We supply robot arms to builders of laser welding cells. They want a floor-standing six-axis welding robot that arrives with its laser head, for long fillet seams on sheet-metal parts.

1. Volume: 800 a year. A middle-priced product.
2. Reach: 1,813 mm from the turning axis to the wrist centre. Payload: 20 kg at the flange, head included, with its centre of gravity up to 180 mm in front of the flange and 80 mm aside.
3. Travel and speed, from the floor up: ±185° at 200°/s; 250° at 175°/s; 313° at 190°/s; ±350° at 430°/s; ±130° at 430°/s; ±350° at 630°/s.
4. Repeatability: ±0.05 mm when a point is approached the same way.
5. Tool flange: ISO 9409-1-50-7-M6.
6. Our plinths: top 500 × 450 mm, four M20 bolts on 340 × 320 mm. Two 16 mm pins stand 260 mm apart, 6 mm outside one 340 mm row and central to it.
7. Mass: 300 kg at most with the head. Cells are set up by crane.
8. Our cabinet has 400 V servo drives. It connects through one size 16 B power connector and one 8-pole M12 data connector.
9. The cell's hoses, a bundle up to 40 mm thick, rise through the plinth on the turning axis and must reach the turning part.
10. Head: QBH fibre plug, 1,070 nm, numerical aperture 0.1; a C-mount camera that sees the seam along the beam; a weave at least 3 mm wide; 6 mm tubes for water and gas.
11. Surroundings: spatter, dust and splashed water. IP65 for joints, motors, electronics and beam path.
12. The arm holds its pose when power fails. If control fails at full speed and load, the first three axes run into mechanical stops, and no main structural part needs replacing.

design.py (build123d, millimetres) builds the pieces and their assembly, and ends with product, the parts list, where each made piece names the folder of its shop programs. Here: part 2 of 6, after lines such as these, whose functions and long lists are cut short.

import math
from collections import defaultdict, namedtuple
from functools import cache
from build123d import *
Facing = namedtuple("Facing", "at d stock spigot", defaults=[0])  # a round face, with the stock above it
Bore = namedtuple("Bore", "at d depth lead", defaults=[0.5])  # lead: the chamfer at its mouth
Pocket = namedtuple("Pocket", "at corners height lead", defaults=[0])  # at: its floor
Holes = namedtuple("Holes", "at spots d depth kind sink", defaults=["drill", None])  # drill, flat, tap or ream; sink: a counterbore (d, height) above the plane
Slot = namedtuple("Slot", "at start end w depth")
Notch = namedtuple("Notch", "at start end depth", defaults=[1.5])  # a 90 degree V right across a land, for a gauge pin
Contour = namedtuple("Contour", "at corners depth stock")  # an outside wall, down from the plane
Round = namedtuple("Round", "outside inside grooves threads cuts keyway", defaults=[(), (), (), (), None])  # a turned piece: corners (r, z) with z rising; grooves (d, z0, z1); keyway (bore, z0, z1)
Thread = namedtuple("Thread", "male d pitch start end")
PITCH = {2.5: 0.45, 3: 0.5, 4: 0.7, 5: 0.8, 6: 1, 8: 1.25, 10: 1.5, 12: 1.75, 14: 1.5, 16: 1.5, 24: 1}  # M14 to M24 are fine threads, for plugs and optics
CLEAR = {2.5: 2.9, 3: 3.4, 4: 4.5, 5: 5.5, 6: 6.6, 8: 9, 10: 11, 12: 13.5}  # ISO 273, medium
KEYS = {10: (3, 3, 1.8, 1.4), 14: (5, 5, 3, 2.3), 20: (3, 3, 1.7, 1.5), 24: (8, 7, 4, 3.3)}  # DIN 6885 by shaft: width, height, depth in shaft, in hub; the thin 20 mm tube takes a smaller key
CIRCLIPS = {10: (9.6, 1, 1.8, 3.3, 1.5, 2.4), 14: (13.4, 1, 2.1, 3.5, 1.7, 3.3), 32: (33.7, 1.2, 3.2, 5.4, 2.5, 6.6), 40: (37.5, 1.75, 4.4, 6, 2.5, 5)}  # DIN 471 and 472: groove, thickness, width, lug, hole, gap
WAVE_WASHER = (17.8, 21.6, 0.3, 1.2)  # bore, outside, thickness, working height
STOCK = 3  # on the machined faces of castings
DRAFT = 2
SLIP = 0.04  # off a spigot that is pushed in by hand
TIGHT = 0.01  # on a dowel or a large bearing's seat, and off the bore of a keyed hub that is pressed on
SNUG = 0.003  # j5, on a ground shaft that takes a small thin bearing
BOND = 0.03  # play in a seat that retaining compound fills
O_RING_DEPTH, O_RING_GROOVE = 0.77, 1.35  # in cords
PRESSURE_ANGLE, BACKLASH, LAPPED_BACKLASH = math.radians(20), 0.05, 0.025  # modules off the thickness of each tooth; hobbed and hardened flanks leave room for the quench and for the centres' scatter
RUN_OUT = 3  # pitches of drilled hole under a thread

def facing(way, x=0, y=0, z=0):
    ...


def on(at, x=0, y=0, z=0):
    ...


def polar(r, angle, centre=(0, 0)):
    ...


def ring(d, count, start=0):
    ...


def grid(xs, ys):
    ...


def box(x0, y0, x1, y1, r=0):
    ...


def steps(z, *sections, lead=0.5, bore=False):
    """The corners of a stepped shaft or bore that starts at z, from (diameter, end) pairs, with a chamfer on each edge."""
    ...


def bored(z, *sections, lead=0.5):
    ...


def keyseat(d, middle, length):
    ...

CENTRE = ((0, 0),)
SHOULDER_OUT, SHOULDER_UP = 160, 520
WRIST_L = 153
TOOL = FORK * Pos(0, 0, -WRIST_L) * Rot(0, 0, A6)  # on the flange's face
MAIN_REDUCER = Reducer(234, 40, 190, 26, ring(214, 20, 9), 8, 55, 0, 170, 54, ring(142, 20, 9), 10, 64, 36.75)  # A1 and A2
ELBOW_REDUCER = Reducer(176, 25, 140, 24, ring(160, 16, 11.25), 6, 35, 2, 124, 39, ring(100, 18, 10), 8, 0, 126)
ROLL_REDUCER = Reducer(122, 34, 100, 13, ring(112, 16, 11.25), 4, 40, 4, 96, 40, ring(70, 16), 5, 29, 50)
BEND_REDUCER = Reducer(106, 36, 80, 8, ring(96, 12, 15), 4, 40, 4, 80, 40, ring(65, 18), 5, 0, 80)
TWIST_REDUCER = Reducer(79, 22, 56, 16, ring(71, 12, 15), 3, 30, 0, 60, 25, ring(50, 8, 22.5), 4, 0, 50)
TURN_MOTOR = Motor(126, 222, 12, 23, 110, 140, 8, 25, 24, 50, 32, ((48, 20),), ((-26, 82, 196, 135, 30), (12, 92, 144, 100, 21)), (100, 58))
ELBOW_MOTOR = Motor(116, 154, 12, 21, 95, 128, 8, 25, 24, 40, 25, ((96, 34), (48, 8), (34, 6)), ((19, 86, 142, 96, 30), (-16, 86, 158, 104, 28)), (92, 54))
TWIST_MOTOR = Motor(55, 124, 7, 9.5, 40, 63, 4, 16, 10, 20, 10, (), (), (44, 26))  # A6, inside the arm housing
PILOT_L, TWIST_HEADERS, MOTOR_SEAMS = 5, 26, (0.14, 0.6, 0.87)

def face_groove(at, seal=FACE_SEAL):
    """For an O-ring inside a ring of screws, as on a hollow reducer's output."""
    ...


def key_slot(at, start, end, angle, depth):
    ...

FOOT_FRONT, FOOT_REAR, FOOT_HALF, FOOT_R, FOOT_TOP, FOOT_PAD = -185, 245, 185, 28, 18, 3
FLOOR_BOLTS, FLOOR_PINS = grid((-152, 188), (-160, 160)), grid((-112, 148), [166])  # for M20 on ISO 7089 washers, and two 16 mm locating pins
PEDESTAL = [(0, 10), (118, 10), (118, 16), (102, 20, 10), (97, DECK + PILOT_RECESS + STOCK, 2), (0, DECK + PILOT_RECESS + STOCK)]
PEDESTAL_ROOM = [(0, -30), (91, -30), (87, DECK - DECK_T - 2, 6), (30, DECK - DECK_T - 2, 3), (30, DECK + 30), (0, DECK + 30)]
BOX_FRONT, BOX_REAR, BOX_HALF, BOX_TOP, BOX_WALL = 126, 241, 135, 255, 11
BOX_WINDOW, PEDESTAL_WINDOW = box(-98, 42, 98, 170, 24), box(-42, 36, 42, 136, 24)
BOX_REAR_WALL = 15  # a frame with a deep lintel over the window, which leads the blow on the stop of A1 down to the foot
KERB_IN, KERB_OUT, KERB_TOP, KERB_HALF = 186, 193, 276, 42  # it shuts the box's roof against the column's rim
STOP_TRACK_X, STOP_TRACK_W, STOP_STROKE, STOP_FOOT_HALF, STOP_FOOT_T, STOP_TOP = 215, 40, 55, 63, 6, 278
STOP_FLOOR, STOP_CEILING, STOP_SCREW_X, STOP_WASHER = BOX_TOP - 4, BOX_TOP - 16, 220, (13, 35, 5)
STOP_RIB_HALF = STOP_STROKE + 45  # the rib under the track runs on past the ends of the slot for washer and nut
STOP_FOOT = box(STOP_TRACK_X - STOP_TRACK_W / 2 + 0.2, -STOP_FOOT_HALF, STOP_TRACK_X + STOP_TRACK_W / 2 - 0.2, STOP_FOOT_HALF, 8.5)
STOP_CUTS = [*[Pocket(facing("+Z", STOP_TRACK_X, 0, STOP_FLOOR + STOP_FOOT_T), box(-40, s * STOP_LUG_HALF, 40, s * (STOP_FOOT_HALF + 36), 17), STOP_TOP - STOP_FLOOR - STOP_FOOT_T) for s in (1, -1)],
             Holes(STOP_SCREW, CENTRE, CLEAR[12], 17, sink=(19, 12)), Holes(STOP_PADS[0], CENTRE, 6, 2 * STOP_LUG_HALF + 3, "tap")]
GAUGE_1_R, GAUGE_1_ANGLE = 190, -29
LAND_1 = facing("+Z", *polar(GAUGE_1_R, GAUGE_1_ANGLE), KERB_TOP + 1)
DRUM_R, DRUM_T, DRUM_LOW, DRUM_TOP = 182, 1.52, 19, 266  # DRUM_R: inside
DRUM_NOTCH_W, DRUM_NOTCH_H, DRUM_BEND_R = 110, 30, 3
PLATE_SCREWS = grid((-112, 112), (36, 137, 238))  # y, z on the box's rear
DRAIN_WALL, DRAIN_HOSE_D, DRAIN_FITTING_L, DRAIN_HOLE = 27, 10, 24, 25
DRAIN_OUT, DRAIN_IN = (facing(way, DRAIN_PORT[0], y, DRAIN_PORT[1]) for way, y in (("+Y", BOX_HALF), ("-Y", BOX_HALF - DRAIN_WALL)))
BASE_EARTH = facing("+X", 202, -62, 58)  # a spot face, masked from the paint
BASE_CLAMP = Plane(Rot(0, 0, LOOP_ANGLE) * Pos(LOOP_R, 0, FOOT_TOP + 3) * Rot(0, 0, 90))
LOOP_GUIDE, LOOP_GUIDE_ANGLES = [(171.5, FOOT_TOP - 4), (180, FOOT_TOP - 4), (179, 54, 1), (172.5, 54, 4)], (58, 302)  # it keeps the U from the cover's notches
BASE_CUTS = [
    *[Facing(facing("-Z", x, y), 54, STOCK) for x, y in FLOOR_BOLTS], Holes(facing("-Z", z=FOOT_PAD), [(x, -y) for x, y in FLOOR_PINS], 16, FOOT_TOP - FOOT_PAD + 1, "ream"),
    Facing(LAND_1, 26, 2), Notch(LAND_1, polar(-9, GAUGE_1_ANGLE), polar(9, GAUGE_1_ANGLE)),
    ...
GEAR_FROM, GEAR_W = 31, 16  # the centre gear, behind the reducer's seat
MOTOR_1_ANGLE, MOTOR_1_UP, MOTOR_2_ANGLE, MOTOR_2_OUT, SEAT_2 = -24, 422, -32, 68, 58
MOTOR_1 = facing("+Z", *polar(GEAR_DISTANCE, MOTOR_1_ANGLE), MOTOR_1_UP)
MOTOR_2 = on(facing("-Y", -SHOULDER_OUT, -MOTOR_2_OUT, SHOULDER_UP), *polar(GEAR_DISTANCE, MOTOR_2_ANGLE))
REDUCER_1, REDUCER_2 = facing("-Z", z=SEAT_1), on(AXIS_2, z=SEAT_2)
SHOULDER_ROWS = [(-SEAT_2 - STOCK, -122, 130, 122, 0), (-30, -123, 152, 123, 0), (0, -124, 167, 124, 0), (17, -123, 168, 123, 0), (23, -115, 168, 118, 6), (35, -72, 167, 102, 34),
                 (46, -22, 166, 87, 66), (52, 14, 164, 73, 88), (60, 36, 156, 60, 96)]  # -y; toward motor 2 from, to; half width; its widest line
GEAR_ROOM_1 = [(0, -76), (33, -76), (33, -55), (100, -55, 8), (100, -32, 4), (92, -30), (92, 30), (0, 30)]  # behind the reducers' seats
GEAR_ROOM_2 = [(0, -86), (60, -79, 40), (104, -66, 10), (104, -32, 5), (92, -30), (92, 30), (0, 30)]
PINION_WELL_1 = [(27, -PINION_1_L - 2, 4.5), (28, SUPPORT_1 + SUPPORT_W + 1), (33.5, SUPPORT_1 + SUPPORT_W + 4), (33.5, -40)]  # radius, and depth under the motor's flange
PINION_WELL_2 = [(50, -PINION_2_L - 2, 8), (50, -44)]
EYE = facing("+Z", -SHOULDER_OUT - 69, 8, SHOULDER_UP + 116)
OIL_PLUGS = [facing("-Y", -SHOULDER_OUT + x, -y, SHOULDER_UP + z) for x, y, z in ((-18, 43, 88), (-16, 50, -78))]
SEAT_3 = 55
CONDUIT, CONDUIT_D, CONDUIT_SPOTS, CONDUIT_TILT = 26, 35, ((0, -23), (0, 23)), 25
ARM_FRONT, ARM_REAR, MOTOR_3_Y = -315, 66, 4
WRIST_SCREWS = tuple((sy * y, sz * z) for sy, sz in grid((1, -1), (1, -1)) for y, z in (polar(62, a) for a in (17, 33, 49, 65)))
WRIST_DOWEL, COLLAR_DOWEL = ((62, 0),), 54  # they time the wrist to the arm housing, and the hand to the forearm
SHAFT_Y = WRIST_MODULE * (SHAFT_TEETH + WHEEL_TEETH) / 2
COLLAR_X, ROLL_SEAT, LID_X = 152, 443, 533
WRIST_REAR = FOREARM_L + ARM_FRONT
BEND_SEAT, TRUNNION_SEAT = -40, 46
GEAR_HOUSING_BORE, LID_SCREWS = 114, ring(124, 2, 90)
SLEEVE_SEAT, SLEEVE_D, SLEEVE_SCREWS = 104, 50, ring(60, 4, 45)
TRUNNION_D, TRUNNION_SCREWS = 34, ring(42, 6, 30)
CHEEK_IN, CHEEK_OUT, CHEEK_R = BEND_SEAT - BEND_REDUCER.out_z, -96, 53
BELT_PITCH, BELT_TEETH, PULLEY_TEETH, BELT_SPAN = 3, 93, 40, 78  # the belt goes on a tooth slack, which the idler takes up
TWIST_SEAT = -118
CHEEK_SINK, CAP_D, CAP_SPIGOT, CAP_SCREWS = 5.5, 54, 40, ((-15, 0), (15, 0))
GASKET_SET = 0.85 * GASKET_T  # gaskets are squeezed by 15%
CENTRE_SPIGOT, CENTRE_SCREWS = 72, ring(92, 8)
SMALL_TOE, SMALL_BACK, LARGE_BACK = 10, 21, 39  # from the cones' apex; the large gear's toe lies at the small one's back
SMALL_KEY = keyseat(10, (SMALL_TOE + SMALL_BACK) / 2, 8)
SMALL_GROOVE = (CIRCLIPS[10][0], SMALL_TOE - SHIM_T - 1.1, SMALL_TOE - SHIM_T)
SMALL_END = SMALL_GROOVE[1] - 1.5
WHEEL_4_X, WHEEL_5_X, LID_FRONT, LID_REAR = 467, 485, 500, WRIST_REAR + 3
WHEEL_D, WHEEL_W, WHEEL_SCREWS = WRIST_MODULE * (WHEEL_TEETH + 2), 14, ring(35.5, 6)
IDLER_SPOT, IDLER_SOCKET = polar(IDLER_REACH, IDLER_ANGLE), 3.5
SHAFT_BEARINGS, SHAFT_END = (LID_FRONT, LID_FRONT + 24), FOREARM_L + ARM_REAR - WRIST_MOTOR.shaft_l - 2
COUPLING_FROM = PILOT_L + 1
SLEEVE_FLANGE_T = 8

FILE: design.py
BEARING_SLEEVE = Round(steps(LARGE_BACK - 3, (42, 80), (SLEEVE_D - SLIP, SLEEVE_SEAT), (70, SLEEVE_SEAT + SLEEVE_FLANGE_T)), bored(LARGE_BACK - 3, (29, LARGE_BACK), (32 + BOND, LARGE_BACK + 12), (35, SLEEVE_SEAT + SLEEVE_FLANGE_T), lead=0.3),
                       [(CIRCLIPS[32][0], LARGE_BACK + 7, LARGE_BACK + 8.3)], cuts=[Holes(facing("+Z", z=SLEEVE_SEAT + SLEEVE_FLANGE_T), SLEEVE_SCREWS, CLEAR[4], SLEEVE_FLANGE_T + 1)])
TRUNNION_END, PULLEY_Y, PULLEY_W, BELT_W = 60, 71, 13, 9
TRUNNION = Round(steps(SMALL_BACK, (TRUNNION_D - SLIP, TRUNNION_SEAT), (50 + TIGHT, TRUNNION_END)), bored(SMALL_BACK, (22 + BOND, SMALL_BACK + 6), (18, TRUNNION_END - 6 - WAVE_WASHER[3]), (22 + BOND, TRUNNION_END), lead=0.3),
                 cuts=[Holes(facing("+Z", z=TRUNNION_END), TRUNNION_SCREWS, CLEAR[3], TRUNNION_END - TRUNNION_SEAT + 1)])
CROSS_SHAFT = Round(steps(SMALL_END, (10 + SNUG, TRUNNION_END), (13.5, PULLEY_Y), (10 - TIGHT, PULLEY_Y + PULLEY_W + 2.5)), grooves=[SMALL_GROOVE, (CIRCLIPS[10][0], PULLEY_Y + PULLEY_W, PULLEY_Y + PULLEY_W + 1.1)],
                    cuts=[SMALL_KEY, keyseat(10, PULLEY_Y + PULLEY_W / 2, 8)])
# On the cross shafts and connecting shafts a spacer between the inner rings carries the gear's press to the shaft's shoulder. The bearing at the gear locates; the other floats on a wave washer
LONG_SPACER, SHORT_SPACER = (Round(steps(0, (13.5, length), lead=0.2), bored(0, (10.1, length), lead=0)) for length in (TRUNNION_END - SMALL_BACK - 12, SHAFT_BEARINGS[1] - SHAFT_BEARINGS[0] - 6))
BELT_BACK, BELT_LAND = 0.8, 0.38  # HTD 3M, from the pitch line
GEAR_LID = Round(steps(LID_FRONT, (106, LID_X - 10), (GEAR_HOUSING_BORE - SLIP, LID_X), (136, WRIST_REAR), (108 - SLIP, LID_REAR)), bored(LID_FRONT, (32 + BOND, LID_FRONT + 9), (35, LID_REAR - PILOT_L - 1), (TWIST_MOTOR.pilot_d, LID_REAR)),
                 [(GEAR_HOUSING_BORE - 4 * O_RING_DEPTH, LID_X - 6.5, LID_X - 3.5)], cuts=[
    *[cut for y in (-SHAFT_Y, SHAFT_Y) for cut in (Bore(facing("-Z", y, 0, LID_FRONT), 22 + BOND, 6, 0.3), Bore(facing("+Z", y, 0, LID_REAR), 22 + BOND, LID_REAR - SHAFT_BEARINGS[1] + WAVE_WASHER[3], 0.3))],
    Holes(facing("-Z", z=LID_FRONT + 6), ((-SHAFT_Y, 0), (SHAFT_Y, 0)), 18, 19), Holes(facing("+Z", z=LID_REAR), ring(TWIST_MOTOR.circle, 4, 45), 4, 11, "tap"), Holes(facing("+Z", z=WRIST_REAR), WRIST_DOWEL, 4, WRIST_REAR - LID_X + 1, "ream"),
    Bore(facing("-Z", *IDLER_SPOT, LID_FRONT), 10, IDLER_SOCKET, 0), Holes(facing("-Z", *IDLER_SPOT, LID_FRONT + IDLER_SOCKET), CENTRE, 8, 15, "tap"),
    Holes(facing("+Z", z=WRIST_REAR), WRIST_SCREWS, CLEAR[5], WRIST_REAR - LID_X + 1), Holes(facing("+Z", z=WRIST_REAR - 4.5), LID_SCREWS, CLEAR[4], 9, sink=(8, 4.5))])
CAP_T = 5
CENTRING_CAP = Round(steps(-CHEEK_IN + CHEEK_OUT + CHEEK_SINK - 3, (CAP_SPIGOT - SLIP, 0), (CAP_D, CAP_T)), cuts=[Holes(facing("+Z", z=CAP_T - 3.5), CAP_SCREWS, CLEAR[3], 16, sink=(6, 3.5))])
FLANGE_T, FLANGE_SPOTS = WRIST_L + TWIST_SEAT - TWIST_REDUCER.out_z, ring(50, 8)  # ISO 9409-1-50-7-M6: the first spot is the pin hole
TWIST_KEY_ANGLE = 56
TOOL_FLANGE = Round(steps(-3, (CAP_SPIGOT - SLIP, 0), (63 - SLIP, FLANGE_T)), bored(-3, (0, FLANGE_T - 6), (31.5, FLANGE_T)), cuts=[
    Holes(facing("+Z", z=FLANGE_T), FLANGE_SPOTS[1:], 6, FLANGE_T + 2.5, "tap"), Holes(facing("+Z", z=FLANGE_T), FLANGE_SPOTS[:1], 6, FLANGE_T + 2, "ream"),
    Holes(facing("+Z", z=FLANGE_T - 5), TWIST_REDUCER.out_spots, CLEAR[4], 6, sink=(8, 5)), key_slot(facing("-Z"), 31.5, 33, -TWIST_KEY_ANGLE, 4)])

# ---- The reducers' inputs, and the holes in their outputs' faces
MAIN_INPUT = Round(steps(-GEAR_FROM - 10, (CENTRE_SPIGOT - SLIP, -GEAR_FROM), (110, -12), (84, 4), (92, 10)), bored(-GEAR_FROM - 10, (MAIN_REDUCER.bore, 10)), cuts=[Holes(facing("-Z", z=-GEAR_FROM), CENTRE_SCREWS, 6, 12, "tap")])
ELBOW_MOUTH, ELBOW_FLOOR = MOTOR_3_Y + COUPLING_FROM + 1 - SEAT_3, MOTOR_3_Y + ELBOW_MOTOR.shaft_l + 1 - SEAT_3
ELBOW_INPUT = Round(steps(ELBOW_MOUTH, (40, 12), (48, 20)), bored(ELBOW_MOUTH, (24, ELBOW_FLOOR), (0, 20)), keyway=(24, ELBOW_MOUTH, ELBOW_FLOOR))
ROLL_INPUT = Round(steps(ROLL_SEAT - WHEEL_4_X, (44, 26), (52, 34)), bored(ROLL_SEAT - WHEEL_4_X, (ROLL_REDUCER.bore, 34)), cuts=[Holes(facing("-Z", z=ROLL_SEAT - WHEEL_4_X), WHEEL_SCREWS, 3, 8, "tap")])
# The inputs of reducers 5 and 6 can't be backed up in a press, so their keyed mitre gears slide on with retaining compound
BEND_INPUT = Round(steps(BEND_SEAT + SMALL_BACK - 2.5, (14 - TIGHT - BOND, BEND_SEAT + LARGE_BACK), (30, 12), (38, 20)), grooves=[(CIRCLIPS[14][0], BEND_SEAT + SMALL_BACK - 1.1, BEND_SEAT + SMALL_BACK)], cuts=[keyseat(14, BEND_SEAT + 30, 12)])
TWIST_APEX = TWIST_SEAT + BELT_SPAN
TWIST_INPUT = Round(steps(TWIST_APEX + SMALL_END, (10 - TIGHT - BOND, TWIST_APEX + SMALL_BACK), (20, 8), (26, 14)), grooves=[(CIRCLIPS[10][0], TWIST_APEX + SMALL_GROOVE[1], TWIST_APEX + SMALL_GROOVE[2])],
                    cuts=[keyseat(10, TWIST_APEX + (SMALL_TOE + SMALL_BACK) / 2, 8)])
INPUTS = {MAIN_REDUCER: MAIN_INPUT, ELBOW_REDUCER: ELBOW_INPUT, ROLL_REDUCER: ROLL_INPUT, BEND_REDUCER: BEND_INPUT, TWIST_REDUCER: TWIST_INPUT}
ZERO_MARKS = {ROLL_REDUCER: [key_slot(facing("+Z", z=ROLL_REDUCER.flange_t), 58, 62, 90, 8)], BEND_REDUCER: [Notch(facing("+Z", z=BEND_REDUCER.flange_t), (39, 0), (54, 0))],
              TWIST_REDUCER: [key_slot(facing("+Z", z=TWIST_REDUCER.flange_t), 34, 40, TWIST_KEY_ANGLE, 3)]}


def output_cuts(unit):
    face = facing("+Z", z=unit.out_z)
    return [Holes(face, unit.out_spots, unit.out_m, 2.4 * unit.out_m, "tap"), *[Bore(face, CAP_SPIGOT, 3.5)] * (unit in (BEND_REDUCER, TWIST_REDUCER)), *[Holes(on(face, z=-3.5), CAP_SCREWS, 3, 7, "tap")] * (unit == BEND_REDUCER)]


def rotor_cuts(motor):
    return [keyseat(motor.shaft_d, -(motor.shaft_l + COUPLING_FROM) / 2, motor.key_l), *[Holes(facing("-Z", z=-motor.shaft_l), CENTRE, 8, 22, "tap")] * (motor.frame == TURN_MOTOR.frame)]


# ---- Covers and brackets
DRUM_TAIL = BOX_REAR - 1
DRUM_OPEN = math.degrees(math.asin((BOX_HALF + DRUM_T + DRUM_BEND_R) / (DRUM_R + DRUM_T + DRUM_BEND_R)))  # half the angle that the box takes
DRUM_NOTCHES, HOOP_OPEN = (135, 225), 42
PLATE_LOW, PLATE_TOP = FOOT_TOP + 4, BOX_TOP - 2  # the connector plate, in z
POWER_SOCKET, POWER_CUT_OUT, POWER_SCREWS = (-10, 72), (86, 35), grid((-51.5, 51.5), (-16, 16))  # bulkhead housing of size 16 B
POWER_PINS, DATA_SOCKET, EARTH_STUD = grid(range(-27, 28, 6), (-9, -3, 3, 9)), (-84, 72), (78, 72)
RDC_CENTRE, RDC_SIZE, RDC_WALL, RDC_SCREWS, RDC_SINK = (0, 166), (196, 126, 22), 5, grid((-91, 91), (-56, 56)), 7
BOARD_SIZE, BOARD_T, BOARD_SCREWS = (164, 110), 1.6, grid((-76, 0, 76), (-49, 49))
RDC_PAD, HEADER_ROW, HEADER_PITCH = 9.5, -28, 21
HEADER_SLOT, HEADER_SEAL = (148, 20), (160, 32, 12)  # only the headers look into the base; a foam frame, squeezed by 27%, seals the board round them
HEADER_CENTRE = (RDC_CENTRE[0], RDC_CENTRE[1] + HEADER_ROW)
PLATE_HOLES = [*((spot, CLEAR[5]) for spot in PLATE_SCREWS), (DATA_SOCKET, 16.2), (EARTH_STUD, CLEAR[8])]
PLATE_TAPS = [(centre[0] + y, centre[1] + z) for centre, spots in ((POWER_SOCKET, POWER_SCREWS), (RDC_CENTRE, RDC_SCREWS)) for y, z in spots]  # M4
RDC_CUTS = [Pocket(facing("-Z"), box(-122, -84, 122, 84, 17), 2), Holes(facing("-Z", z=RDC_PAD), BOARD_SCREWS, 3, 7, "tap", (9, 2)),
            Holes(facing("+Z", z=RDC_SIZE[2] - RDC_SINK), RDC_SCREWS, CLEAR[4], RDC_SIZE[2] - RDC_SINK + 3, sink=(8, RDC_SINK))]
CLAMP_L, CLAMP_W, CLAMP_H = 62, 36, 22  # one half of a conduit holder
COLUMN_CLAMP = (52, 58, 90)  # x, y and heading on the column's bracket. The outer holders point along their axes, so that each conduit stands in a wide arch
COLUMN_BRACKET_SHAPE = [(-38, 14, 8), (-38, -14, 8), (42, -14, 8), (85, 36, 8), (85, 76, 4), (19, 76, 4)]
ARM_BRACKET_DOWN, ARM_BRACKET_OUT, ARM_BRACKET_R, ARM_CLAMP_X, ARM_CLAMP_OUT, ARM_LEG_W = 7, 102, 5, -76, 84, 64  # the holder stays clear of the link arm while the buffer of A3 gives
ARM_LEG_EDGE, RELIEF_W, RELIEF_END = ARM_CLAMP_X + ARM_LEG_W / 2, 6, ARM_BRACKET_DOWN - ARM_BRACKET_R - 3  # a slot frees the bend from the screws' ear
ARM_BRACKET_FOOT = [(ARM_LEG_EDGE - ARM_LEG_W, -14, 6), (38, -14, 6), (38, 12, 6), (ARM_LEG_EDGE + RELIEF_W, 12, 6), (ARM_LEG_EDGE + RELIEF_W, RELIEF_END, 2.5), (ARM_LEG_EDGE, RELIEF_END, 2.5)]


def centred(centre, size, r=0):
    return box(centre[0] - size[0] / 2, centre[1] - size[1] / 2, centre[0] + size[0] / 2, centre[1] + size[1] / 2, r)


def clamp_holes(x, y, heading):
    return [polar(across, heading + 90, (x, y)) for _, across in CONDUIT_SPOTS]


PLATE_SHAPE, PLATE_WINDOWS = box(-BOX_HALF + 4, PLATE_LOW, BOX_HALF - 4, PLATE_TOP, 6), [centred(POWER_SOCKET, POWER_CUT_OUT, 2), centred(HEADER_CENTRE, HEADER_SLOT, 3)]


# ---- Laser head and its angle bracket: z from the tool flange's face, the panel toward -x
ADAPTER_T, ADAPTER_SPIGOT = 14, 4
HEAD_OUT, HEAD_ASIDE, HEAD_UP = 22, 12, 10  # so far out, the fibre socket passes the fork at every angle of A6
HEAD = TOOL * Pos(-HEAD_OUT, -HEAD_ASIDE, HEAD_UP)  # on the back plate's top edge
BACK_REAR, BACK_FRONT, BACK_PLATE = -44, -55, box(-91, 0, 78, 82)
ADAPTER_FRONT, ADAPTER_LIP = BACK_REAR - HEAD_OUT, 20
ADAPTER = [(ADAPTER_FRONT, -68), (50, -68, 16), (50, 68, 16), (ADAPTER_FRONT, 68)]
ANGLE_SCREWS = grid((-50, -25, 0, 25, 50), [ADAPTER_T / 2])  # on faces that look along -x, spots are y and -z
ADAPTER_CUTS = [
    Pocket(facing("+Z", z=ADAPTER_SPIGOT), box(ADAPTER_FRONT + ADAPTER_LIP, -105, 90, 105, 17), HEAD_UP - ADAPTER_SPIGOT),
    *[Pocket(facing("+Z"), box(*corners, 8), ADAPTER_SPIGOT) for corners in ((ADAPTER_FRONT + ADAPTER_LIP, -80, -17, 80), (17, -80, 62, 80), (-26, 17, 26, 80), (-26, -80, 26, -17))],
    Facing(facing("+Z"), 66, ADAPTER_SPIGOT, 31.5 - SLIP), Holes(facing("+Z"), FLANGE_SPOTS[:1], 6, 9, "ream"),
    Holes(facing("-Z", z=7 - ADAPTER_T), FLANGE_SPOTS[1:], CLEAR[6], 8, sink=(11, 7)), Holes(facing("-X", ADAPTER_FRONT, -HEAD_ASIDE, HEAD_UP), ANGLE_SCREWS, 6, 14, "tap")]
HEAD_FRONT, HEAD_LEFT, HEAD_RIGHT, HEAD_TOP, HEAD_LOW, HEAD_R = -168, -48, 64, -10, -88, 3
HEAD_FOOT_T, HEAD_FOOT_OUT, FRONT_COVER_T = 8, 14, 7
HEAD_MIDDLE, BEAM_Z = (HEAD_LEFT + HEAD_RIGHT) / 2, (HEAD_TOP + HEAD_LOW) / 2
HEAD_SECTION = box(HEAD_LEFT, -HEAD_TOP, HEAD_RIGHT, -HEAD_LOW, HEAD_R)
HEAD_FOOT = box(HEAD_LEFT - HEAD_FOOT_OUT, -HEAD_TOP, HEAD_RIGHT + HEAD_FOOT_OUT, -HEAD_LOW, HEAD_R)
FOOT_SCREWS, FRONT_SCREWS = grid((HEAD_LEFT - 7, HEAD_RIGHT + 7), (24, 74)), grid((HEAD_LEFT + 6, HEAD_RIGHT - 6), (20, 82))
BACK_CUTS = [Holes(facing("-X", BACK_FRONT + 6.5), ANGLE_SCREWS, CLEAR[6], 6, sink=(10.5, 6.5)), Holes(facing("-X", BACK_FRONT), (*FOOT_SCREWS, *grid([-83], (42, 70))), 6, 13.5, "tap")]
FIBRE, SCANNER, NOZZLE = (-103, 35), (-145, 35), (-145, -25)  # the beam goes down, forward, across and down again
OPTIC_THREAD, HOLDER_D, HOLDER_FLANGE_T, HOLDER_SEAL, HOLDER_SCREWS = 24, 28, 4, 11, ring(36, 4, 45)
HOLDER_DOWEL, MOUNT_PULL, MOUNT_PUSH, MOUNT_GAP, MOUNT_SEAL = 18, ring(36, 3), ring(36, 3, 60), 1, 6  # the fixed mirror tilts on an O-ring, to aim the beam through the tip; three screws against three lock it
MID_WALL = (-124, -112)  # between the head's two rooms
WOBBLE = 0.2  # degrees of the mirror each way: a track 3.5 wide at the focus, and the beam clears the nozzle's tip
WOBBLE_MIRROR = (28, 20)  # at 45 degrees it takes 19.8, more than the collimator's 17 passes; a fibre of NA 0.1 gives a beam of 15
FRONT_ROOM, REAR_ROOM = (95, 50), (92, 50)  # each is shut by its own cover on a gasket, and the screw holes in its walls are blind
REAR_COVER, REAR_COVER_T, REAR_SINK, REAR_SCREWS = (103, 69), 3.04, 6, grid((-43, 0, 43), (-30, 30))
REAR_SEAT = facing("+X", BACK_FRONT - REAR_SINK, HEAD_MIDDLE, BEAM_Z)
SCANNER_D, SCANNER_SCREWS = 20, ((-15, 0), (15, 0))
SCANNER_CAP_AT, SCANNER_CAP, SCANNER_CAP_SCREWS = SCANNER, (46, 48, 23), grid((-19, 19), (-20, 20))
HEAD_SOCKETS = ((-103, -28), (-79, -28))
FOCUS_BLOCK, FOCUS_SCREWS = (46, 48, 49), grid((-9, 18.5), (-19.5, 19.5))
DRAWERS, DRAWER_W, DRAWER_T, DRAWER_END, DRAWER_FACE, DRAWER_SCREWS = (-11, -29), 30, 8, 15, (46, 17, 3), ((-19.5, 0), (19.5, 0))  # below the head's body
DRAWER_FRONT, DRAWER_SLOT = -FOCUS_BLOCK[0] / 2 - GASKET_SET, centred((0, 0), (DRAWER_W + 0.3, DRAWER_T + 0.3), 3.5)
GLASS_SEAT, WINDOW_SEAL = DRAWER_T / 2 - 4.6, (20, 25, 3.1)  # a sprung PTFE ring, held by the drawer's bore, presses the window down; it slides in under a chamfered mouth and seals on the slot's roof
WINDOW_ROOF, BEAM_BORE, BLOCK_SEAL = DRAWERS[1] + DRAWER_SLOT[2][1], 18, (24, 2)
GAS_PORT = facing("-Y", 6, -FOCUS_BLOCK[1] / 2, -37.5)
WATER_AT, WATER_BLOCK, WATER_SCREWS = facing("-Y", -96, HEAD_LEFT, BEAM_Z), (28, 30, 20), ((-9, -3), (9, 3))
WATER_X = sum(MID_WALL) / 2 - WATER_AT.origin.X
WATER_FOOT, WATER_FOOT_T, WATER_FOOT_SCREWS = box(-29, -37, 14, 15), 5, ((WATER_X, 9), (WATER_X, -31), (9, -31))
WATER_WAYS, WATER_TURN = ((WATER_X, -2), (WATER_X, -20)), facing("-Z", sum(MID_WALL) / 2, 14, HEAD_LOW)  # the water goes through the wall between the mirrors, and back
WATER_CHANNELS = (((0, 7), (-14, 7)), ((-14, 7), WATER_WAYS[0]), ((0, -7), WATER_WAYS[1]))
VENT_AT, VENT_SIZE, VENT_T, VENT_SCREWS, VENT_SLOTS, VENT_SLOT = facing("-Y", -144, HEAD_LEFT, -61), (36, 38), 1.52, grid((-14, 14), (-14, 14)), grid(range(-12, 13, 6), [0]), (3, 19)
HEAD_CUTS = [
    Pocket(facing("-X", MID_WALL[0], HEAD_MIDDLE, BEAM_Z), centred((0, 0), FRONT_ROOM, 8.5), MID_WALL[0] - HEAD_FRONT), Pocket(facing("+X", MID_WALL[1], HEAD_MIDDLE, BEAM_Z), centred((0, 0), REAR_ROOM, 8.5), BACK_FRONT - MID_WALL[1]),
    Pocket(REAR_SEAT, centred((0, 0), (REAR_COVER[0] + 1, REAR_COVER[1] + 1), 6.5), REAR_SINK), Holes(REAR_SEAT, REAR_SCREWS, 3, 7, "tap"),
    Slot(facing("+Z", *SCANNER, HEAD_TOP), *ring(WOBBLE_MIRROR[0] - 2, 2, 45), 7, 15),  # the wobble mirror goes in through it
    *[Holes(facing("-X", MID_WALL[0], y, z), CENTRE, d, 13, "flat") for y, z, d in ((FIBRE[1], BEAM_Z, 20), (HEAD_MIDDLE, -35, 16))], Holes(facing("-X", HEAD_FRONT), FRONT_SCREWS, 4, 7.5, "tap"),
    Holes(facing("+X", BACK_FRONT), [(y, -z) for y, z in FOOT_SCREWS], CLEAR[6], HEAD_FOOT_T + 1),
    *[cut for at, depth, spots in ((facing("+Z", *NOZZLE, HEAD_TOP), 21, HOLDER_SCREWS), (facing("-Z", *FIBRE, HEAD_LOW), 36, MOUNT_PULL)) for cut in (Bore(at, HOLDER_D, depth), Holes(at, spots, 3, 7, "tap"))],
    Holes(facing("+Z", *NOZZLE, HEAD_TOP), ((0, HOLDER_DOWEL),), 2, 5, "ream"), Holes(facing("+Z", z=HEAD_TOP), ((-113, -43), (-69, -43)), 3, 6, "tap"),
    Holes(WATER_AT, WATER_WAYS, 6, WATER_TURN.origin.Y - HEAD_LEFT + 2), Holes(WATER_TURN, CENTRE, 5, 38), Holes(WATER_TURN, CENTRE, 8, 10, "tap"),
    Holes(facing("+Z", *FIBRE, HEAD_TOP), CENTRE, OPTIC_THREAD, 18, "tap"), Holes(facing("+Z", z=HEAD_TOP), HEAD_SOCKETS, 16, 18, "tap"),
    Bore(facing("+Z", *SCANNER, HEAD_TOP), SCANNER_D, 16), Holes(facing("+Z", *SCANNER, HEAD_TOP), SCANNER_SCREWS, 3, 7, "tap"),
    Holes(facing("+Z", *SCANNER_CAP_AT, HEAD_TOP), SCANNER_CAP_SCREWS, 3, 5.5, "tap"), Holes(facing("+Z", *SCANNER_CAP_AT, HEAD_TOP), ((0, -17),), 9.5, 15),
    Holes(facing("-Z", *NOZZLE, HEAD_LOW), CENTRE, 20, 15, "flat"), Holes(facing("-Z", *NOZZLE, HEAD_LOW), FOCUS_SCREWS, 3, 8, "tap"),
    Holes(WATER_AT, WATER_SCREWS + WATER_FOOT_SCREWS, 3, 6.5, "tap"), Holes(VENT_AT, VENT_SCREWS, 3, 5.5, "tap"),
    *[Slot(VENT_AT, (x, 1.5 - VENT_SLOT[1] / 2), (x, VENT_SLOT[1] / 2 - 1.5), VENT_SLOT[0] + 0.6, 3) for x, _ in VENT_SLOTS]]  # blind cooling grooves behind the vent's slots
PANEL_AT, PANEL_SIZE, PANEL_LAMPS, LAMP_SIZE = (HEAD_MIDDLE, -BEAM_Z), (74, 44, 1), grid((-13.5, 13.5), (-11, -2, 7)), (13, 4.5)
FRONT_FACE = facing("-X", HEAD_FRONT - GASKET_SET - FRONT_COVER_T)
FRONT_COVER_CUTS = [Pocket(on(FRONT_FACE, z=-PANEL_SIZE[2]), centred(PANEL_AT, (PANEL_SIZE[0] + 0.4, PANEL_SIZE[1] + 0.4), 2.5), PANEL_SIZE[2]), Holes(on(FRONT_FACE, z=-PANEL_SIZE[2]), [PANEL_AT], 14, FRONT_COVER_T),
                    Holes(on(FRONT_FACE, z=-4), FRONT_SCREWS, CLEAR[4], 5, sink=(7.5, 4))]
SCANNER_CAP_CUTS = [*[Pocket(facing("-Z", z=SCANNER_CAP[2] - 2), centred((0, 0), size, 5), SCANNER_CAP[2] - 2) for size in ((28, 42), (40, 30))], Holes(facing("+Z", z=SCANNER_CAP[2] - 3.5), SCANNER_CAP_SCREWS, CLEAR[3], SCANNER_CAP[2] - 3, sink=(6, 3.5))]
FOCUS_CUTS = [
    Holes(facing("+Z"), CENTRE, 20, -DRAWERS[0], "flat"), face_groove(facing("+Z"), BLOCK_SEAL),
    Bore(facing("-Z", z=-FOCUS_BLOCK[2]), 20, FOCUS_BLOCK[2] + WINDOW_ROOF, 0), Bore(facing("-Z", z=WINDOW_ROOF), BEAM_BORE, DRAWERS[0] - WINDOW_ROOF, 0.7),
    Holes(facing("-Z", z=-FOCUS_BLOCK[2]), CENTRE, OPTIC_THREAD, 8, "tap"), Holes(facing("-Z", z=-FOCUS_BLOCK[2]), FOCUS_SCREWS, 6, 25, "flat"), Holes(facing("+Z"), FOCUS_SCREWS, CLEAR[3], 25),
    *[cut for z in DRAWERS for cut in (Pocket(facing("-X", DRAWER_END + 0.5, 0, z), DRAWER_SLOT, DRAWER_END + 0.5 + FOCUS_BLOCK[0] / 2, 1),
                                       Holes(facing("-X", -FOCUS_BLOCK[0] / 2, 0, z), DRAWER_SCREWS, 2.5, 6, "tap"))],
    Holes(GAS_PORT, CENTRE, 6, 17, "tap")]
DRAWER_CUTS = [Holes(facing("-X", DRAWER_FRONT - DRAWER_FACE[2]), DRAWER_SCREWS, CLEAR[2.5], 4), Holes(facing("-X", DRAWER_FRONT - DRAWER_FACE[2]), CENTRE, 2.5, 5, "tap"),  # for a puller
               Bore(facing("+Z", z=DRAWER_T / 2), 25.1, DRAWER_T / 2 - GLASS_SEAT, 0), Holes(facing("+Z", z=GLASS_SEAT), CENTRE, 20, 4, "flat")]
WATER_PORTS = [facing(way, 0, s * WATER_BLOCK[1] / 2, (WATER_BLOCK[2] + WATER_FOOT_T) / 2) for way, s in (("+Y", 1), ("-Y", -1))]

WATER_CUTS = [Holes(facing("+Z", z=WATER_BLOCK[2] - 5), WATER_SCREWS, CLEAR[3], WATER_BLOCK[2] - 4, sink=(6, 5)), *[Holes(at, CENTRE, 6, 7, "tap") for at in WATER_PORTS],
              Holes(facing("+Z", z=WATER_FOOT_T), WATER_FOOT_SCREWS, CLEAR[3], WATER_FOOT_T + 1), Holes(facing("-Z"), ((0, -7), (0, 7)), 3.5, 12),
              *[Slot(facing("-Z"), *((x, -y) for x, y in ends), 4.5, 2.5) for ends in WATER_CHANNELS]]
WATER_GASKET_HOLES = [*((at, CLEAR[3]) for at in WATER_SCREWS + WATER_FOOT_SCREWS), *((at, 6) for at in WATER_WAYS)]
HEAD_GASKETS = {  # outline, holes and windows
    "Front": (HEAD_SECTION, [(at, CLEAR[4]) for at in FRONT_SCREWS], [centred(PANEL_AT, FRONT_ROOM, 8.5)]),
    "Rear": (centred((0, 0), REAR_COVER, 6), [(at, CLEAR[3]) for at in REAR_SCREWS], [centred((0, 0), REAR_ROOM, 8.5)]),
    "Cap": (centred((0, 0), SCANNER_CAP), [(at, CLEAR[3]) for at in SCANNER_CAP_SCREWS], [centred((0, 0), (40, 42), 12)]),
    "Drawer": (centred((0, 0), DRAWER_FACE), [(at, CLEAR[2.5]) for at in DRAWER_SCREWS], [centred((0, 0), (DRAWER_W, DRAWER_T), 3.5)])}
MIRROR_T, HOLDER_L = 2, 51
MIRROR_SEAT = Plane((0, 0, HEAD_TOP - BEAM_Z - MIRROR_T * math.sqrt(2)), x_dir=(0, 1, 0), z_dir=(1, 0, 1))  # on the holder, whose flange lies under z = 0
MIRROR_HOLDER = Round(steps(-HOLDER_FLANGE_T, (42, 0), (HOLDER_D - SLIP, HOLDER_L)), bored(-HOLDER_FLANGE_T, (23, 8), (20, HOLDER_L), lead=0), [(HOLDER_D - 4 * O_RING_DEPTH, HOLDER_SEAL - 1.5, HOLDER_SEAL + 1.5)], [Thread(False, OPTIC_THREAD, 1, -HOLDER_FLANGE_T, 5)],
                      cuts=[Holes(facing("-Z", z=-HOLDER_FLANGE_T), HOLDER_SCREWS, CLEAR[3], HOLDER_FLANGE_T + 1), Holes(facing("-Z", HOLDER_DOWEL, 0, -HOLDER_FLANGE_T), CENTRE, 2, HOLDER_FLANGE_T + 1, "ream")])
MOUNT_BACK = facing("-Z", z=-MOUNT_GAP - HOLDER_FLANGE_T).rotated((0, 0, 180))
MIRROR_MOUNT = Round(steps(MOUNT_BACK.origin.Z, (42, -MOUNT_GAP), (HOLDER_D - 0.4, HOLDER_L)), bored(MOUNT_BACK.origin.Z, (0, 12), (20, HOLDER_L), lead=0),  # its floor stops what light the mirror lets through
                     [(HOLDER_D - 4 * O_RING_DEPTH, MOUNT_SEAL - 1.5, MOUNT_SEAL + 1.5)], cuts=[Holes(MOUNT_BACK, MOUNT_PULL, CLEAR[3], HOLDER_FLANGE_T + 1), Holes(MOUNT_BACK, MOUNT_PUSH, 3, HOLDER_FLANGE_T + 1, "tap")])
SPIGOT_L = 7  # tubes screw in with a spigot under z = 0


def screwed_tube(d, outside, inside, *threads):
    return Round([(d / 2, -SPIGOT_L, -0.7), (d / 2, 0), *outside], inside, [(d - 1.5, -2, 0)], [Thread(True, d, 1, -SPIGOT_L, -2), *threads])


COLLIMATOR_L, CAMERA_TUBE_L, NOZZLE_TUBE_L, CONE_L, TIP_L = 70, 62, 133, 40, 20
TIP_LAND = 4  # the mouth is so short that the beam passes it at full wobble
LENS_SEAT, LOCK_RING_T, OBJECTIVE = 12, 4, (33, 46)  # the fibre socket and the camera's objective are screwed to focus, and each is locked by a ring
COLLIMATING_LENS = (20, 3, 1.5)  # diameter, edge and crown; its flat side looks at the fibre
COLLIMATOR = screwed_tube(OPTIC_THREAD, steps(0, (31, COLLIMATOR_L)), bored(-SPIGOT_L, (17, LENS_SEAT), (20.1, COLLIMATOR_L - 13), (23, COLLIMATOR_L), lead=0), Thread(False, OPTIC_THREAD, 1, COLLIMATOR_L, COLLIMATOR_L - 10))
C_MOUNT = Thread(True, 25.4, 25.4 / 32, CAMERA_TUBE_L + 6, CAMERA_TUBE_L + 2)  # C-mount, 1"-32
CAMERA_TUBE = screwed_tube(OPTIC_THREAD, steps(0, (29, CAMERA_TUBE_L - 16), (31, CAMERA_TUBE_L), (C_MOUNT.d, C_MOUNT.start)), bored(-SPIGOT_L, (19, C_MOUNT.start), lead=0), C_MOUNT,
                           Thread(False, 20, 1, C_MOUNT.start, OBJECTIVE[0] - 4))
CAMERA_TUBE.grooves.extend([(24, CAMERA_TUBE_L, C_MOUNT.end), (28.2, 30, 31.1)])
CAMERA_SIZE = (48, 48, 42)
NOZZLE_TUBE = screwed_tube(OPTIC_THREAD, [(20, 0, -0.5), (20, 4), (13.5, 14, 20), (13.5, NOZZLE_TUBE_L, -0.5)], bored(-SPIGOT_L, (17, NOZZLE_TUBE_L - 13), (19, NOZZLE_TUBE_L), lead=0), Thread(False, 20, 1, NOZZLE_TUBE_L, NOZZLE_TUBE_L - 10))
NOZZLE_CONE = screwed_tube(20, [(12.5, 0, -0.5), (12.5, 5), (8.5, CONE_L)], bored(-SPIGOT_L, (11, CONE_L), lead=0), Thread(False, 12, 1, CONE_L, CONE_L - 10))
NOZZLE_TUBE.grooves.append((26.2, 31, 32.1))
NOZZLE_CONE.grooves.append((23.6, 1.5, 3.5))
NOZZLE_TIP = screwed_tube(12, [(7.5, 0, -0.5), (7.5, 7, 12), (3, TIP_L)], bored(-SPIGOT_L, (7, TIP_L - TIP_LAND), (5, TIP_L), lead=0))


# ---- Standard parts
CAP_HEADS = {2.5: (4.5, 2), 3: (5.5, 2.5), 4: (7, 3), 5: (8.5, 4), 6: (10, 5), 8: (13, 6), 10: (16, 8), 12: (18, 10)}  # ISO 4762: head, key
BUTTON_HEADS = {3: (5.7, 1.65, 2), 5: (9.5, 2.75, 3)}  # ISO 7380: head, height, key
NUTS = {8: (13, 6.8), 12: (18, 10.8)}  # ISO 4032: across flats, height
LOCK_WASHERS = {5: (5.3, 10, 0.6), 8: (8.4, 15, 0.8)}  # bore, outside, thickness
STUD_WASHER = (8.4, 16, 1.6)  # ISO 7089
SHIMS = {10: 16, 14: 20, 20: 28}  # DIN 988: outside, by bore
SHOULDER_SCREW_D, SHOULDER_SCREW_L, SHOULDER_SCREW_M, SHOULDER_SCREW_PITCH, SHOULDER_SCREW_B = 10, 16, 8, 1.25, 13  # ISO 7379: the shoulder and the thread
SHOULDER_SCREW_NECK, SHOULDER_SCREW_NECKW, SHOULDER_SCREW_RELIEF = 6.25, 2.8, 2
SHOULDER_SCREW_HEAD, SHOULDER_SCREW_K, SHOULDER_SCREW_HEX, SHOULDER_SCREW_SOCKET = 16, 7, 5, 4.2


# ================================================================ Modelling helpers
def corner_path(corners, closed=True):
    """The way round corners (x, y) or (x, y, r), where r > 0 rounds and r < 0 chamfers: (point, radius, middle) for each move; a radius > 0 turns left."""
    moves = []
    for k, corner in enumerate(corners):
        here, r = complex(*corner[:2]), corner[2] if len(corner) > 2 else 0
        if not r or not closed and k in (0, len(corners) - 1):
            moves.append((here, 0, None))
            continue
        back, on = (complex(*corners[i % len(corners)][:2]) - here for i in (k - 1, k + 1))
        back, on = back / abs(back), on / abs(on)
        half = math.acos(max(-1, (back / on).real)) / 2
        reach = r / math.tan(half) if r > 0 else -r
        middle = here + (back + on) / abs(back + on) * r * (1 / math.sin(half) - 1) if r > 0 else None
        moves += [(here + back * reach, 0, None), (here + on * reach, math.copysign(r, (back / on).imag) if r > 0 else 0, middle)]
    return [m for m, before in zip(moves, moves[-1:] + moves) if abs(m[0] - before[0]) > 1e-6]


def inset(corners, by):
    """An outline moved inward, or outward if by is negative."""
    points = [complex(*c[:2]) for c in corners]
    if sum((a.conjugate() * b).imag for a, b in zip(points, points[1:] + points[:1])) < 0:
        return inset(corners[::-1], by)
    out = []
    for a, b, c, corner in zip(points[-1:] + points, points, points[1:] + points[:1], corners):
        n, m = 1j * (b - a) / abs(b - a), 1j * (c - b) / abs(c - b)
        p, r = b + by * (n + m) / (1 + (n / m).real), corner[2] if len(corner) > 2 else 0
        out.append((p.real, p.imag, r and max(r - by * math.copysign(1, (m / n).imag), 0)))
    return out


def outline(corners, at=Plane.XY):
    moves, xy = corner_path(corners), lambda p: at.from_local_coords((p.real, p.imag, 0))
    return Wire([Edge.make_three_point_arc(xy(a[0]), xy(b[2]), xy(b[0])) if b[1] else Edge.make_line(xy(a[0]), xy(b[0])) for a, b in zip(moves, moves[1:] + moves[:1])])


def prism(corners, at, height, draft=0, edge=0, mode=Mode.ADD):
    """Extrudes an outline, with draft and a radius on its far edge."""
    solid = extrude(Face(outline(corners, at)), height, dir=at.z_dir, mode=Mode.PRIVATE).solid()
    if draft:
        sides = [f for f in solid.faces() if abs(f.normal_at().dot(at.z_dir)) < 0.5]
        solid = solid.draft(sides, at, draft)
    if edge:
        solid = solid.fillet(edge, solid.faces().sort_by(Axis(at.origin, at.z_dir))[-1].edges())
    add(solid, mode=mode)


def turned(profile, at=Plane.XY, mode=Mode.ADD):
    """Revolves a profile of corners (radius, height) about the plane's z."""
    revolve(Face(outline(profile, Plane(at.origin, x_dir=at.x_dir, z_dir=-at.y_dir))), Axis(at.origin, at.z_dir), mode=mode)


def sector(profile, at, start, end):
    """Revolves a profile of corners (radius, height) from one angle to another."""
    radial = at.from_local_coords((*polar(1, start), 0)) - at.origin
    revolve(Face(outline(profile, Plane(at.origin, x_dir=radial, z_dir=radial.cross(at.z_dir)))), Axis(at.origin, at.z_dir), end - start)


def rod(d, z0, z1, at=Plane.XY, spots=CENTRE, mode=Mode.ADD):
    add([Solid.make_cylinder(d / 2, z1 - z0, on(at, *spot, z0)) for spot in spots], mode=mode)


def boss(d, height, at, flare=0):
    """A cast boss whose top is the plane, with draft and a flared foot."""
    foot = d / 2 + height * math.tan(math.radians(2 * DRAFT))
    turned([(0, -height - 2), (foot + flare, -height - 2), *([(foot, -height + flare / 4, flare * 0.8)] if flare else []), (d / 2, 0, 1.5), (0, 0)], at)


def loose_boss(d, height, at):
    with BuildPart() as loose:
        boss(d, height, at)
    return loose.part


def even(rows, count):
    """Rows at even steps, on curves that pass through the given ones and never overshoot them."""
    steps = [math.hypot(b[0] - a[0], b[1] - a[1]) for a, b in zip(rows, rows[1:])]
    rates = [[(v - u) / h for u, v in zip(a, b)] for a, b, h in zip(rows, rows[1:], steps)]
    slopes = [rates[0], *([2 * p * q / (p + q) if p * q > 0 else 0 for p, q in zip(a, b)] for a, b in zip(rates, rates[1:])), rates[-1]]
    out = []
    for i in range(count):
        s, k = i * sum(steps) / (count - 1), 0
        while k < len(steps) - 1 and s > steps[k]:
            s, k = s - steps[k], k + 1
        t, h = s / steps[k], steps[k]
        out.append([(1 + 2 * t) * (1 - t) ** 2 * a + t * (1 - t) ** 2 * h * p + t * t * (3 - 2 * t) * b + t * t * (t - 1) * h * q for a, b, p, q in zip(rows[k], rows[k + 1], slopes[k], slopes[k + 1])])
    return out


def skin(section, rows, count=20):
    return Solid.make_loft([section(*row) for row in even(rows, count)])


def blend(part, shape, radius):
    """Adds a shape to the part in hand, with a fillet where the two meet."""
    before = part.part
    add(shape)
    meeting = [e for e in part.edges(Select.LAST) if all(s.shells()[0].distance_to(e @ 0.5) < 0.01 for s in (before, shape))]
    fillet(meeting, radius)


def tool_shapes(cut):
    """What the tools take away for one machined feature."""
    def revolved(profile, at):
        return Solid.revolve(Face(outline(profile, Plane(at.origin, x_dir=at.x_dir, z_dir=-at.y_dir))), 360, Axis(at.origin, at.z_dir))
    if isinstance(cut, Facing):
        return [revolved(box(cut.spigot / 2, 0, cut.d / 2, cut.stock + 1), cut.at)]
    if isinstance(cut, Pocket):
        mouth = [Solid.make_loft([outline(inset(cut.corners, -by), on(cut.at, z=cut.height - cut.lead + by)) for by in (-0.2, cut.lead + 0.2)], True)] if cut.lead else []
        return [Solid.extrude(Face(outline(cut.corners, cut.at)), cut.at.z_dir * (cut.height + 1)), *mouth]
    if isinstance(cut, Slot):
        a, b = Vector(cut.start), Vector(cut.end)
        with BuildSketch(on(cut.at, *((a + b) / 2 - (0, 0, cut.depth))), mode=Mode.PRIVATE) as floor:
            SlotCenterToCenter((b - a).length, cut.w, math.degrees(math.atan2((b - a).Y, (b - a).X)))
        return [Solid.extrude(floor.sketch.face(), cut.at.z_dir * (cut.depth + 0.2))]
    if isinstance(cut, Notch):
        a, b = (cut.at.from_local_coords((*p, 0)) for p in (cut.start, cut.end))
        half = cut.depth + 0.2
        return [Solid.extrude(Face(outline([(-cut.depth, 0), (0.2, -half), (0.2, half)], Plane(a, x_dir=cut.at.z_dir, z_dir=b - a))), b - a)]
    r = cut.d / 2
    if isinstance(cut, Bore):
        return [revolved([(0, -cut.depth), (r, -cut.depth), *([(r, -cut.lead), (r + cut.lead + 0.2, 0.2)] if cut.lead else [(r, 0.2)]), (0, 0.2)], cut.at)]
    low, end = (r - PITCH[cut.d] / 2, cut.depth + RUN_OUT * PITCH[cut.d]) if cut.kind == "tap" else (r - 0.1, cut.depth + 1) if cut.kind == "ream" else (r, cut.depth)
    profile = [(0, -end - (0 if cut.kind == "flat" else low * math.tan(math.radians(20)))), (low, -end), *([(low, -cut.depth), (r, -cut.depth)] if low < r else [])]
    profile += [(r, 0), (cut.sink[0] / 2, 0), (cut.sink[0] / 2, cut.sink[1] + 1), (0, cut.sink[1] + 1)] if cut.sink else [(r, 0.2), (0, 0.2)]
    return [revolved(profile, on(cut.at, *spot)) for spot in cut.spots]


def machine(cuts):
    """Faces, bores and pockets one by one, then all the holes."""
    for cut in cuts:
        if not isinstance(cut, (Holes, Contour)):
            add(tool_shapes(cut), mode=Mode.SUBTRACT)
    for flat in (True, False):
        if holes := [shape for cut in cuts if isinstance(cut, Holes) and (cut.kind == "flat") == flat for shape in tool_shapes(cut)]:
            add(holes, mode=Mode.SUBTRACT)


def radius_at(corners, z):
    return [c[0] for c in corners if c[1] <= z][-1]


def inner_groove(piece, d, z):
    return bool(piece.inside) and d < radius_at(piece.inside, z) + radius_at(piece.outside, z)


def round_body(piece):
    """Revolves a Round, then cuts its grooves, female threads, keyway and milled features."""
    inside = piece.inside or [(0, piece.outside[0][1]), (0, piece.outside[-1][1])]
    turned([*piece.outside, *inside[::-1]])
    for d, z0, z1 in piece.grooves:
        turned(box(d / 2, z0, radius_at(inside, z0) - 0.2 if inner_groove(piece, d, z0) else radius_at(piece.outside, z0) + 0.2, z1), mode=Mode.SUBTRACT)
    for thread in piece.threads:
        if not thread.male:
            rod(thread.d, *sorted(thread[3:]), mode=Mode.SUBTRACT)
    if piece.keyway:
        keyway(*piece.keyway)
    machine(piece.cuts)


def keyway(bore, z0, z1):
    w, _, _, depth = KEYS[bore]
    prism(box(0, -w / 2, bore / 2 + depth, w / 2), Plane.XY.offset(z0), z1 - z0, mode=Mode.SUBTRACT)


def flank(module, teeth, backlash=BACKLASH):
    """An involute flank of 20 degrees from the root to the tip: radius, and angle from the middle of the tooth."""
    pitch, involute = module * teeth / 2, lambda a: math.tan(a) - a
    base, root, tip = pitch * math.cos(PRESSURE_ANGLE), pitch - 1.25 * module, pitch + module
    half = lambda r: math.degrees((math.pi - 2 * backlash) / 2 / teeth + involute(PRESSURE_ANGLE) - involute(math.acos(base / r)))
    low = max(base, pitch - 0.9 * module)
    return [(root, 180 / teeth - math.degrees(0.1 * module / pitch)), *((r, half(r)) for r in (low, (low + tip) / 2, tip))]


def cut_teeth(gear):
    (root, at_root), *points = flank(gear.module, gear.teeth)
    step = 360 / gear.teeth
    with BuildSketch(Plane.XY.offset(gear.start), mode=Mode.PRIVATE) as gaps:
        with BuildLine():
            left, right = ThreePointArc(*(polar(r, a) for r, a in points)), ThreePointArc(*(polar(r, step - a) for r, a in points))
            Polyline(left @ 1, polar(points[-1][0] + 1, step / 2), right @ 1)
            floor = Line(polar(root, at_root), polar(root, step - at_root))
            TangentArc(floor @ 0, left @ 0, tangent=-(floor % 0))
            TangentArc(floor @ 1, right @ 0, tangent=floor % 1)
        make_face()
    gap = Solid.extrude(gaps.sketch.face(), (0, 0, gear.end - gear.start))
    add([Rot(0, 0, step * k) * gap for k in range(gear.teeth)], mode=Mode.SUBTRACT)


def hexagon(flats, z0, z1, at=Plane.XY, mode=Mode.ADD):
    prism(ring(flats / math.cos(math.pi / 6), 6), on(at, z=z0), z1 - z0, mode=mode)


# ================================================================ Base and column
def oval(at, x0, x1, y0, y1, n, mid=0):
    """A smooth section, widest at y = mid. n: 2 an ellipse, 6 nearly square."""
    edge = lambda c, s: (c / (abs(c) ** n + abs(s) ** n) ** (1 / n), s / (abs(c) ** n + abs(s) ** n) ** (1 / n))
    points = [at.from_local_coords(((x0 + x1) / 2 + (x1 - x0) / 2 * u, mid + (y1 - mid if v > 0 else mid - y0) * v, 0)) for u, v in (edge(*p) for p in ring(2, 24, 90))]
    return Wire([Edge.make_spline(points, periodic=True, parameters=list(range(25)))])


def neck_section(z, *sizes):
    return oval(Plane.XY.offset(z), *sizes, 2.4)


def square_section(at):
    return lambda z, half, n: oval(on(at, z=z), -half, half, -half, half, n)


@cache
def base_casting():
    with BuildPart() as housing:  # the connection box, open toward the pedestal
        prism(box(BOX_FRONT, -BOX_HALF - STOCK, BOX_REAR + STOCK, BOX_HALF + STOCK, 5), Plane.XY.offset(FOOT_TOP - 6), BOX_TOP - FOOT_TOP + 6, edge=4)
        prism(box(100, -BOX_HALF + BOX_WALL, BOX_REAR - BOX_REAR_WALL, BOX_HALF - BOX_WALL, 12), Plane.XY, BOX_TOP - BOX_WALL, edge=6, mode=Mode.SUBTRACT)
        rod(2 * KERB_IN, 0, BOX_TOP + 1, mode=Mode.SUBTRACT)
        prism(BOX_WINDOW, facing("+X", BOX_REAR - 20), 40, mode=Mode.SUBTRACT)
    with BuildPart() as base:
        prism(box(FOOT_FRONT, -FOOT_HALF, FOOT_REAR, FOOT_HALF, FOOT_R), Plane.XY.offset(FOOT_PAD), FOOT_TOP - FOOT_PAD, DRAFT, 2)
        for x, y in FLOOR_BOLTS:
            boss(44, FOOT_PAD + STOCK, facing("-Z", x, y, -STOCK))
        turned(PEDESTAL)
        prism(PEDESTAL_WINDOW, facing("+X", 50), 80, mode=Mode.SUBTRACT)
        add(housing.part)
        prism(box(-40, -20, 40, 20, 12), on(BASE_CLAMP, z=-6), 6, DRAFT)
        sector(LOOP_GUIDE, Plane.XY, *LOOP_GUIDE_ANGLES)
        for at, plan in ((BASE_EARTH, box(-18, -14, 3.5, 14, 3)), (DRAIN_IN, box(-17, 0, 17, DRAIN_WALL - 4, 3))):
            prism(plan, facing("+Z", at.origin.X, at.origin.Y, FOOT_TOP - 4), at.origin.Z, DRAFT * (at is BASE_EARTH))
        prism(box(-DRUM_R + 0.2, -9, -DRUM_R + 8, 9, 3), Plane.XY.offset(FOOT_TOP - 4), 22, DRAFT)  # lug for the cover's front screw
        sector(box(KERB_IN, BOX_TOP - 2, KERB_OUT, KERB_TOP), Plane.XY, -KERB_HALF, KERB_HALF)
        sector(box(KERB_IN, KERB_TOP, KERB_OUT, LAND_1.origin.Z + 2), Plane.XY, GAUGE_1_ANGLE - 3, GAUGE_1_ANGLE + 3)
        prism(box(KERB_OUT + 2, -STOP_RIB_HALF, BOX_REAR - 4, STOP_RIB_HALF, 4), facing("-Z", z=BOX_TOP - 4), BOX_TOP - 4 - STOP_CEILING + STOCK, DRAFT)  # under the stop block's track
        turned(PEDESTAL_ROOM, mode=Mode.SUBTRACT)
    return base.part


@cache
def make_base():
    with BuildPart() as base:
        add(base_casting())
        machine(BASE_CUTS)
    return base.part


@cache
def make_stop_block():
    with BuildPart() as block:
        prism(STOP_FOOT, Plane.XY.offset(STOP_FLOOR), STOP_TOP - STOP_FLOOR)
        machine(STOP_CUTS)
    return block.part


def shoulder_section(out, start, end, half, mid):
    return oval(Plane(facing("-Y", -SHOULDER_OUT, -out, SHOULDER_UP).location * Rot(0, 0, MOTOR_2_ANGLE - 90)), -half, half, start, end, 2, mid)


def pinion_well(wall):
    return [(0, wall[0][1]), *wall, (52, -20), (52, 30), (0, 30)]


@cache
def column_rooms():
    """The oil chambers of A1 and A2."""
    with BuildPart() as first:
        turned(GEAR_ROOM_1, REDUCER_1)
        turned(pinion_well(PINION_WELL_1), MOTOR_1)
    with BuildPart() as second:
        turned(GEAR_ROOM_2, REDUCER_2)
        turned(pinion_well(PINION_WELL_2), MOTOR_2)
    return first.part, second.part


def shoulder_housing():
    """With the bosses of the eye and the oil plugs."""
    with BuildPart() as shoulder:
        add(skin(shoulder_section, SHOULDER_ROWS, 36))
        for sizes in ((28, 34, on(EYE, z=STOCK)), *((30, 24, on(at, z=2)) for at in OIL_PLUGS)):
            blend(shoulder, loose_boss(*sizes), 3)
    return shoulder.part
